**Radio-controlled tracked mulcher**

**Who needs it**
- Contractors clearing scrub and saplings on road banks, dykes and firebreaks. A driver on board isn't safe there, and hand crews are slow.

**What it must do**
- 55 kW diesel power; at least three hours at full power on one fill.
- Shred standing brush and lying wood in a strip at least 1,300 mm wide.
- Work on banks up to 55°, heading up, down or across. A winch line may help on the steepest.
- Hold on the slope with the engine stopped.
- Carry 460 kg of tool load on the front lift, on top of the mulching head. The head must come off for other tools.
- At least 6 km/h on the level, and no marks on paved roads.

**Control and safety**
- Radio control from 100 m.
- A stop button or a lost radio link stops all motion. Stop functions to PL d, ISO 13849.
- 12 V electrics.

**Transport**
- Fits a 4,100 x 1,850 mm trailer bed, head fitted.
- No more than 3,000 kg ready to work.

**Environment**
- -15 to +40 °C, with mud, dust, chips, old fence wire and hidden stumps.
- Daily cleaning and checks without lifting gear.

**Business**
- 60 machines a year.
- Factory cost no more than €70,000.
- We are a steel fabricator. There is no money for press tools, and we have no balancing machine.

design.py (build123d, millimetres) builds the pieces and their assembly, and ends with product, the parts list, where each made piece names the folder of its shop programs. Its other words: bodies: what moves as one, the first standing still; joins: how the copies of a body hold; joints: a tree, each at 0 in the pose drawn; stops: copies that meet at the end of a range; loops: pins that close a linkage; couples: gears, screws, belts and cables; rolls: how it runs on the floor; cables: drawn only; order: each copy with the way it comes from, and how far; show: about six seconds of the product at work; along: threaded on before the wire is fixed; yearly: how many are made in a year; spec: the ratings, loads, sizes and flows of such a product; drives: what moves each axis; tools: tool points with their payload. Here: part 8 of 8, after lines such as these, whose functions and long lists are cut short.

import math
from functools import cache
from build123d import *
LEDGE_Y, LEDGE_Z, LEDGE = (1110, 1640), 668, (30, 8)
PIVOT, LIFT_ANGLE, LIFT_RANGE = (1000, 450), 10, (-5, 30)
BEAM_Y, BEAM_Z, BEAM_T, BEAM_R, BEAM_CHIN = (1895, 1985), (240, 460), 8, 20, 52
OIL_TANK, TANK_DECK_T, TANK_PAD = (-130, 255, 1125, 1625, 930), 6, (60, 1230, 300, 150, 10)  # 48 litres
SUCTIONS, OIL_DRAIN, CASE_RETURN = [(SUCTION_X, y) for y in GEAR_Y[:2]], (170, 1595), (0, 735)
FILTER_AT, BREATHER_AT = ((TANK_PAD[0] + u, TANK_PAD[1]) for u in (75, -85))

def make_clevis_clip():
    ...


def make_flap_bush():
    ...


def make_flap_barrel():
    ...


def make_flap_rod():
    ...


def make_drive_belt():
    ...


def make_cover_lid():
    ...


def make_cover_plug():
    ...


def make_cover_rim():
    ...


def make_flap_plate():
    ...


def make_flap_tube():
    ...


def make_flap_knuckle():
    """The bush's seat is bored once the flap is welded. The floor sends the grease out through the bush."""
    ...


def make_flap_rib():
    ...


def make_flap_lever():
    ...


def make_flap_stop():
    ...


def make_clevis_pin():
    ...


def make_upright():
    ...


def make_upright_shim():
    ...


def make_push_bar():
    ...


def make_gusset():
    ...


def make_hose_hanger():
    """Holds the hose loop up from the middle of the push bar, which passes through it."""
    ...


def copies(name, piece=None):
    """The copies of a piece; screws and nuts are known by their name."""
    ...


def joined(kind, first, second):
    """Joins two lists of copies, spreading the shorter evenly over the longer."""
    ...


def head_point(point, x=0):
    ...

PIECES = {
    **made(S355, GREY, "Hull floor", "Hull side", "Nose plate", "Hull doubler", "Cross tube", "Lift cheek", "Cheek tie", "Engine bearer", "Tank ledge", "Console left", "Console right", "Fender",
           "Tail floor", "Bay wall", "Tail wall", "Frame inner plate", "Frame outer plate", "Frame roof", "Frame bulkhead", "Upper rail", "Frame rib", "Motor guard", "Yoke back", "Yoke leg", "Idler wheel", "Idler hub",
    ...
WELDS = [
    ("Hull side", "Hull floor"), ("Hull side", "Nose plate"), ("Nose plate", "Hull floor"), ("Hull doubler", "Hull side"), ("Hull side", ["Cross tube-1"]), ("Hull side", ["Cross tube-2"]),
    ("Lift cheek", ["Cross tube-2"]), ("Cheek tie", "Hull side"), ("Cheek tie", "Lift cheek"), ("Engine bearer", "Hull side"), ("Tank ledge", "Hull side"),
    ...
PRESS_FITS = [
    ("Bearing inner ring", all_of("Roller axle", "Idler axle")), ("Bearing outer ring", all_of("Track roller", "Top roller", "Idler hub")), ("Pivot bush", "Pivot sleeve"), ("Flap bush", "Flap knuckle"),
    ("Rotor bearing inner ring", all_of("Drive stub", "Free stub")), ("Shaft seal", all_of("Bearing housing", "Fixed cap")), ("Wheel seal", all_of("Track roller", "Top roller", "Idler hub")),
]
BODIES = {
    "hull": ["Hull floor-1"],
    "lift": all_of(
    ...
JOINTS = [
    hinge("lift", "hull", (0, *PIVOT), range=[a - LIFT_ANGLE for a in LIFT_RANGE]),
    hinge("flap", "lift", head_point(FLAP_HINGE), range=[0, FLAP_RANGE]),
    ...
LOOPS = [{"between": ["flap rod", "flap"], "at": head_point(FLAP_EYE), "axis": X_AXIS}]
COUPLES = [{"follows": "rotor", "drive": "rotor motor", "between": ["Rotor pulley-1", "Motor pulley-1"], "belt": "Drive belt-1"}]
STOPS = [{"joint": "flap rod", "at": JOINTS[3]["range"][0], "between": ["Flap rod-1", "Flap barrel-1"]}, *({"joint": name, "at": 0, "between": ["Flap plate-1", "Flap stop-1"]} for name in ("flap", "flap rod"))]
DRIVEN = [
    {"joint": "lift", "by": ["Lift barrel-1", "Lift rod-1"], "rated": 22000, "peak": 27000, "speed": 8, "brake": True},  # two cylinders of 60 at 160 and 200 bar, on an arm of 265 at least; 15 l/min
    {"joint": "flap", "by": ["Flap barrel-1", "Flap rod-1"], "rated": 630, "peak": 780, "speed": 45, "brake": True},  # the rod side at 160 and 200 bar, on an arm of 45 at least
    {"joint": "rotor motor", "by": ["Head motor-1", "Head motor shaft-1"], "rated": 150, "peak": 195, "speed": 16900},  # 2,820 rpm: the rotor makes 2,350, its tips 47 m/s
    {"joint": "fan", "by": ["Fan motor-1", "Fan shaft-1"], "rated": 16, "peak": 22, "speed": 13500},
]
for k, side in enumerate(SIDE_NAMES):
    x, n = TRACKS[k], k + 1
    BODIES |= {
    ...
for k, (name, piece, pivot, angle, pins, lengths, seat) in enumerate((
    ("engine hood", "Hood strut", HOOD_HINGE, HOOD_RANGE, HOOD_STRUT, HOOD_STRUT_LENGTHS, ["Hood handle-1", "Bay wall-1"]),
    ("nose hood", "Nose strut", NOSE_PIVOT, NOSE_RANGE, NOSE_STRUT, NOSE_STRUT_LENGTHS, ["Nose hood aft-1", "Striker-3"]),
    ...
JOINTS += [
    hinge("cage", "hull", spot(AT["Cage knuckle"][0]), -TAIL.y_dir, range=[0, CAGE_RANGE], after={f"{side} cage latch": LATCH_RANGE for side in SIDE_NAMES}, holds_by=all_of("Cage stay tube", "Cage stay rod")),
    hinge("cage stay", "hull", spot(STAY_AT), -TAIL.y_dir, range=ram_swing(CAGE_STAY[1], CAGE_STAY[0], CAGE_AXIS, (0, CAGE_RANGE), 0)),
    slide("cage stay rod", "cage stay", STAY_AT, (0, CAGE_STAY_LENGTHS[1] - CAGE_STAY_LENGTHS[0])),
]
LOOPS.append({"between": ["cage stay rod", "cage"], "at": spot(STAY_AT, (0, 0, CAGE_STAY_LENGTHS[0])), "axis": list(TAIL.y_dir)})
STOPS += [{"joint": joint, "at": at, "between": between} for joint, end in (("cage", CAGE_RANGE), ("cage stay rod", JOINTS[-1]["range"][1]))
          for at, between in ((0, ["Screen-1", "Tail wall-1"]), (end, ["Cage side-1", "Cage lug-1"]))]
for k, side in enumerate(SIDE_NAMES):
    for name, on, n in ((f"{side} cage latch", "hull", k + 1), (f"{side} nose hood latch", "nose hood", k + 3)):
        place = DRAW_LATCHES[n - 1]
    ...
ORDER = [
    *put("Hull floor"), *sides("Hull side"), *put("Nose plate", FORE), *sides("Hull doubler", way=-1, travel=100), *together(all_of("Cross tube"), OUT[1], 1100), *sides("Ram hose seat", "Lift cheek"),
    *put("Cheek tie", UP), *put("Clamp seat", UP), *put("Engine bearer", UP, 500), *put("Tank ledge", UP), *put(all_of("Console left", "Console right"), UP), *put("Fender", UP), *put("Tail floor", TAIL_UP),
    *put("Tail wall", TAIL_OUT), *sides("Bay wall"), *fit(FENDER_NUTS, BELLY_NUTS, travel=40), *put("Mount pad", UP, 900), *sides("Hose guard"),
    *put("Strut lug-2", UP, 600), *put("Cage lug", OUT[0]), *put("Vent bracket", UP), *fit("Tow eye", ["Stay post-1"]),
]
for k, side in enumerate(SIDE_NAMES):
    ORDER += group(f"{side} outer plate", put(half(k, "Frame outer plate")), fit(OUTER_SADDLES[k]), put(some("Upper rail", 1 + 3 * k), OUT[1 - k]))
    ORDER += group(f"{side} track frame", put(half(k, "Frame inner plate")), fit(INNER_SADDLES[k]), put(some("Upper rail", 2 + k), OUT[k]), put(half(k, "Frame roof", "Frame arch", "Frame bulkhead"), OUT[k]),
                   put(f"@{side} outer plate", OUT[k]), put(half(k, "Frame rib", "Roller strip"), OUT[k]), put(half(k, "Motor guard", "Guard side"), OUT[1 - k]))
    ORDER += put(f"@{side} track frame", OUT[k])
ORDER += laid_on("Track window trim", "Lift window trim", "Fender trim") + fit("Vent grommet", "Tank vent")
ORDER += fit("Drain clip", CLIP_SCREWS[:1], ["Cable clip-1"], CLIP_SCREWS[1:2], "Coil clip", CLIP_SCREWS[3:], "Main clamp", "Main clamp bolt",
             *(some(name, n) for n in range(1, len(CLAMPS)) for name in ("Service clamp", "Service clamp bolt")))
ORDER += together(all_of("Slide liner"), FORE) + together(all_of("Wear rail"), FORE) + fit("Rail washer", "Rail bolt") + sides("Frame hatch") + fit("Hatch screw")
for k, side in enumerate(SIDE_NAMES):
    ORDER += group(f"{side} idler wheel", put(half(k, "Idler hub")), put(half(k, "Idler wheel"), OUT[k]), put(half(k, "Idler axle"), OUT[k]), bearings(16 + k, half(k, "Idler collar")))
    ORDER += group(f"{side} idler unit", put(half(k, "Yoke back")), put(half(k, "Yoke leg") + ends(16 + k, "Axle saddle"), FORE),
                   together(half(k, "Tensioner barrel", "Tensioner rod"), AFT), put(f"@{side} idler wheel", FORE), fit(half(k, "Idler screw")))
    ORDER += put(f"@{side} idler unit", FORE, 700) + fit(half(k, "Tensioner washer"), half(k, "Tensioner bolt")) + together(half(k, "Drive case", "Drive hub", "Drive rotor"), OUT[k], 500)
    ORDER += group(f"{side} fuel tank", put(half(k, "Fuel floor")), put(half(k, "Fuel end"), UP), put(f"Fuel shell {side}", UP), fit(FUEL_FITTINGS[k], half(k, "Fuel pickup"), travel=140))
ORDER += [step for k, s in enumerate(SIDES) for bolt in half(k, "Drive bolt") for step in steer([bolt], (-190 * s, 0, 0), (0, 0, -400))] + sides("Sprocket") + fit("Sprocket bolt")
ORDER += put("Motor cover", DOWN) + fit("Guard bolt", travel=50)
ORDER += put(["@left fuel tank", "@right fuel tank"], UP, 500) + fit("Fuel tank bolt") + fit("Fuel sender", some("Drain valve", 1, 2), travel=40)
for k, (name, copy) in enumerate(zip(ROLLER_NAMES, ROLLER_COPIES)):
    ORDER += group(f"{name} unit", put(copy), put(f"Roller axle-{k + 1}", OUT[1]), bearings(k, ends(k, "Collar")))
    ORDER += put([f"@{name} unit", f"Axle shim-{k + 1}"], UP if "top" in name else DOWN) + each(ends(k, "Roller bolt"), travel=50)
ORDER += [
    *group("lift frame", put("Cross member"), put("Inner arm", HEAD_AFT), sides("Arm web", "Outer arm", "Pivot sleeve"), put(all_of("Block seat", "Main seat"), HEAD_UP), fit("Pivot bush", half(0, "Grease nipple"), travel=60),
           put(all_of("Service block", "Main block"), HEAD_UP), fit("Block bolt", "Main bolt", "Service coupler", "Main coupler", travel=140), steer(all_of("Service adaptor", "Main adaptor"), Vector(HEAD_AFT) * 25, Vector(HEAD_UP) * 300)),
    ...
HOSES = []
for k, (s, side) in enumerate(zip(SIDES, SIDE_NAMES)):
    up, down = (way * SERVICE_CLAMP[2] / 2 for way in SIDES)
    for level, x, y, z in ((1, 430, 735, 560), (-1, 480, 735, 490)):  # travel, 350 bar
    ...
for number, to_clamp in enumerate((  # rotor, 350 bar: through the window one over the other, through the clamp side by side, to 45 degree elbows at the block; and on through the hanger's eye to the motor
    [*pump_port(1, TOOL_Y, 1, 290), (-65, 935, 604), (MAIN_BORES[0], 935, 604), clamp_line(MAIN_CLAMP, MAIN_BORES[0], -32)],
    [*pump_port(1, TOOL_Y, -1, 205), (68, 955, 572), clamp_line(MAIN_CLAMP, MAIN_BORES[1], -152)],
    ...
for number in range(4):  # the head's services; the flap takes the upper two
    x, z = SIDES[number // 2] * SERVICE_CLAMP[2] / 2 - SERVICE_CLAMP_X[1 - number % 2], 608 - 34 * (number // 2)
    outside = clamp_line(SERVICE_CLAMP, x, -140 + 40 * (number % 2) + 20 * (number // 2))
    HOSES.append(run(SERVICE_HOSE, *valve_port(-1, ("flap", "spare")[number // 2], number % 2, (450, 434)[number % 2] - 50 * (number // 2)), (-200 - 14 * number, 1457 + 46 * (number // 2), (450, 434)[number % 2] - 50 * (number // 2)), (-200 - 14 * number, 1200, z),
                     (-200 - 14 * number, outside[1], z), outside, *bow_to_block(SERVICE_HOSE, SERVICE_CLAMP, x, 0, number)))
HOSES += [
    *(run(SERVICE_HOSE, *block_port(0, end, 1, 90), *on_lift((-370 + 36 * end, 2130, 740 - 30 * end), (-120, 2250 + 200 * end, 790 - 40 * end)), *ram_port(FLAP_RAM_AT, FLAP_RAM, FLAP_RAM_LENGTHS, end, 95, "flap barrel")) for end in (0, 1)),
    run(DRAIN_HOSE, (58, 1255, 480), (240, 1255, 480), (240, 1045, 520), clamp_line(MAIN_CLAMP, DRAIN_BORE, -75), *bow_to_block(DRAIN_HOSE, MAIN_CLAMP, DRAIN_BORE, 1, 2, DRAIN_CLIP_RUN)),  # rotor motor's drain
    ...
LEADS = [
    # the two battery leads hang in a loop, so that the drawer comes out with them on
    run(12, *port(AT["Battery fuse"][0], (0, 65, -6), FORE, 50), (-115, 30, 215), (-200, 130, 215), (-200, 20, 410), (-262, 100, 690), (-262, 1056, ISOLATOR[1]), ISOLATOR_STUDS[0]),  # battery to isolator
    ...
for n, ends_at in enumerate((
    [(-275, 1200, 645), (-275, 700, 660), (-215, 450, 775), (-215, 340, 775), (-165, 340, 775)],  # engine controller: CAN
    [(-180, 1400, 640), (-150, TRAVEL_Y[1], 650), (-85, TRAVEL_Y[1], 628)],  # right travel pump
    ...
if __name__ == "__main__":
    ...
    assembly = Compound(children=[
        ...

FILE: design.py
        *copies("Drive belt", make_drive_belt()),  # Drive belt
        *copies("Cover lid", make_cover_lid()),  # Cover lid
        *copies("Cover plug", make_cover_plug()),  # Cover plug
        *copies("Cover rim", make_cover_rim()),  # Cover rim
        *copies("Cover bolt"),  # Cover bolt
        *copies("Flap tube", make_flap_tube()),  # Flap tube
        *copies("Flap knuckle", make_flap_knuckle()),  # Flap knuckle
        *copies("Flap bush", make_flap_bush()),  # Flap bush
        *copies("Flap plate", make_flap_plate()),  # Flap plate
        *copies("Flap rib", make_flap_rib()),  # Flap rib
        *copies("Flap lever", make_flap_lever()),  # Flap lever
        *copies("Flap stop", make_flap_stop()),  # Flap stop
        *copies("Flap barrel", make_flap_barrel()),  # Flap barrel
        *copies("Flap rod", make_flap_rod()),  # Flap rod
        *copies("Clevis pin", make_clevis_pin()),  # Clevis pin
        *copies("Clevis clip", make_clevis_clip()),  # Clevis clip
        *copies("Upright", make_upright()),  # Upright
        *copies("Upright shim", make_upright_shim()),  # Upright shim
        *copies("Upright bolt"),  # Upright bolt
        *copies("Push bar", make_push_bar()),  # Push bar
        *copies("Gusset", make_gusset()),  # Gusset
        *copies("Hose hanger", make_hose_hanger()),  # Hose hanger
    ])

product = {
    "name": "Radio-controlled tracked mulcher",
    "yearly": 60,
    "pieces": PIECES,
    "bodies": BODIES,
    "joins": [join for kind, pairs in (("weld", WELDS), ("press", PRESS_FITS)) for a, b in pairs for join in joined(kind, a, b)] + [["Battery fuse-1", "Battery-1", "clamp"]],
    "joints": JOINTS,
    "loops": LOOPS,
    "couples": COUPLES,
    "stops": STOPS,
    "drives": DRIVEN,
    "tools": [{"on": "Cross member-1", "at": head_point((BEAM_Y[1], sum(BEAM_Z) / 2)), "payload_kg": 460}],
    "rolls": {"along": [0, 1, 0], "wheels": [["left track", "Sprocket-1"], ["right track", "Sprocket-2"]], "driven_by": "left track"},
    # Supply: battery 12 V 72 Ah and alternator 14 V 90 A, through the terminal fuse (300 A) and the isolator (250 A); the starter draws 220 A on 50 mm2, and returns through the earth strap.
    # The engine's own harness feeds its controller, starter solenoid and lift pump from the starter's stud. From there too, the feed fuse (30 A) guards the lead to the relay board.
    # Relay board: F1 5 A feeds the key switch and the logic rail behind it (controller 1 A, receiver 0.25 A, display 0.25 A, engine's key input 0.5 A, horn 1.5 A, beacon 0.35 A). F2 15 A feeds the safe rail
    # (9.5 A at work, 14 A at most) through two relays of 16 A, K1 (stop button) and K2 (radio link). The safe rail feeds all of the controller's coil outputs and the engine's run input,
    # so a stop drops every coil, the brakes close by their springs, and the engine stops.
    # Each stop has two channels. The button's first contact drops K1, and the receiver's stop contact K2; the button's second contact and the receiver's stop telegram go to the safety controller,
    # which shuts its own outputs and stops the engine over CAN. K1's coil is fed by the controller's enable output. After any stop this stays off until the controller has seen the safe rail dead
    # and the operator restarts with the sticks centred; at key-on it tries each relay alone, so a welded contact bars the start.
    # Controller outputs, 3 A each, 21 of 24: left and right travel pump and tool pump (two coils of 1.2 A each); valve bank (lift, flap, spare and fan with two coils each, float, brake release,
    # second speed; 1.5 A a coil, and float only while the lift's are off); the lift cylinders' two seat valves (0.7 A each, on one output); and, from the logic rail, enable, horn and beacon.
    # Controller inputs: stop button, safe rail, travel motors' speed sensors, tool pump's pressure sensor, oil level and temperature, fuel level; receiver, display and engine controller hang on its CAN bus.
    # The receiver's aerial stands outside, behind the hoop; the operator carries its transmitter
    "cables": HOSES + LEADS,  # each hose ends in a crimped fitting or a clamp, and each lead in a keyed plug or a ring lug; these aren't drawn
    "order": ORDER,
    "show": [
        {"move": {"lift": -LIFT_ANGLE, "flap": 70, "rotor motor": -720, "fan": 720}, "seconds": 1.5},
        {"move": {"left track": -180, "right track": -180, "rotor motor": -2880, "fan": 2160}, "seconds": 2, "steady": True},
        {"move": {"lift": 18, "flap": 125, "rotor motor": -4320, "fan": 3240}, "seconds": 1.5},
        {"move": {"lift": 0, "flap": 0, "left track": 0, "right track": 0, "rotor motor": -5760, "fan": 4320}, "seconds": 1.5},
    ],
    "spec": {
        "size": [1650, None, None],  # over the head's belt cover; 1,600 over the tracks
        "grams": 2500000,
        "volts": 12,
        "flows": [{"of": "oil", "bar": 0.3, "in": [*BREATHER_AT, OIL_TANK[4] - 100], "out": [*SUCTIONS[0], LEDGE_Z - 25], "bore": 20}],
    },
}
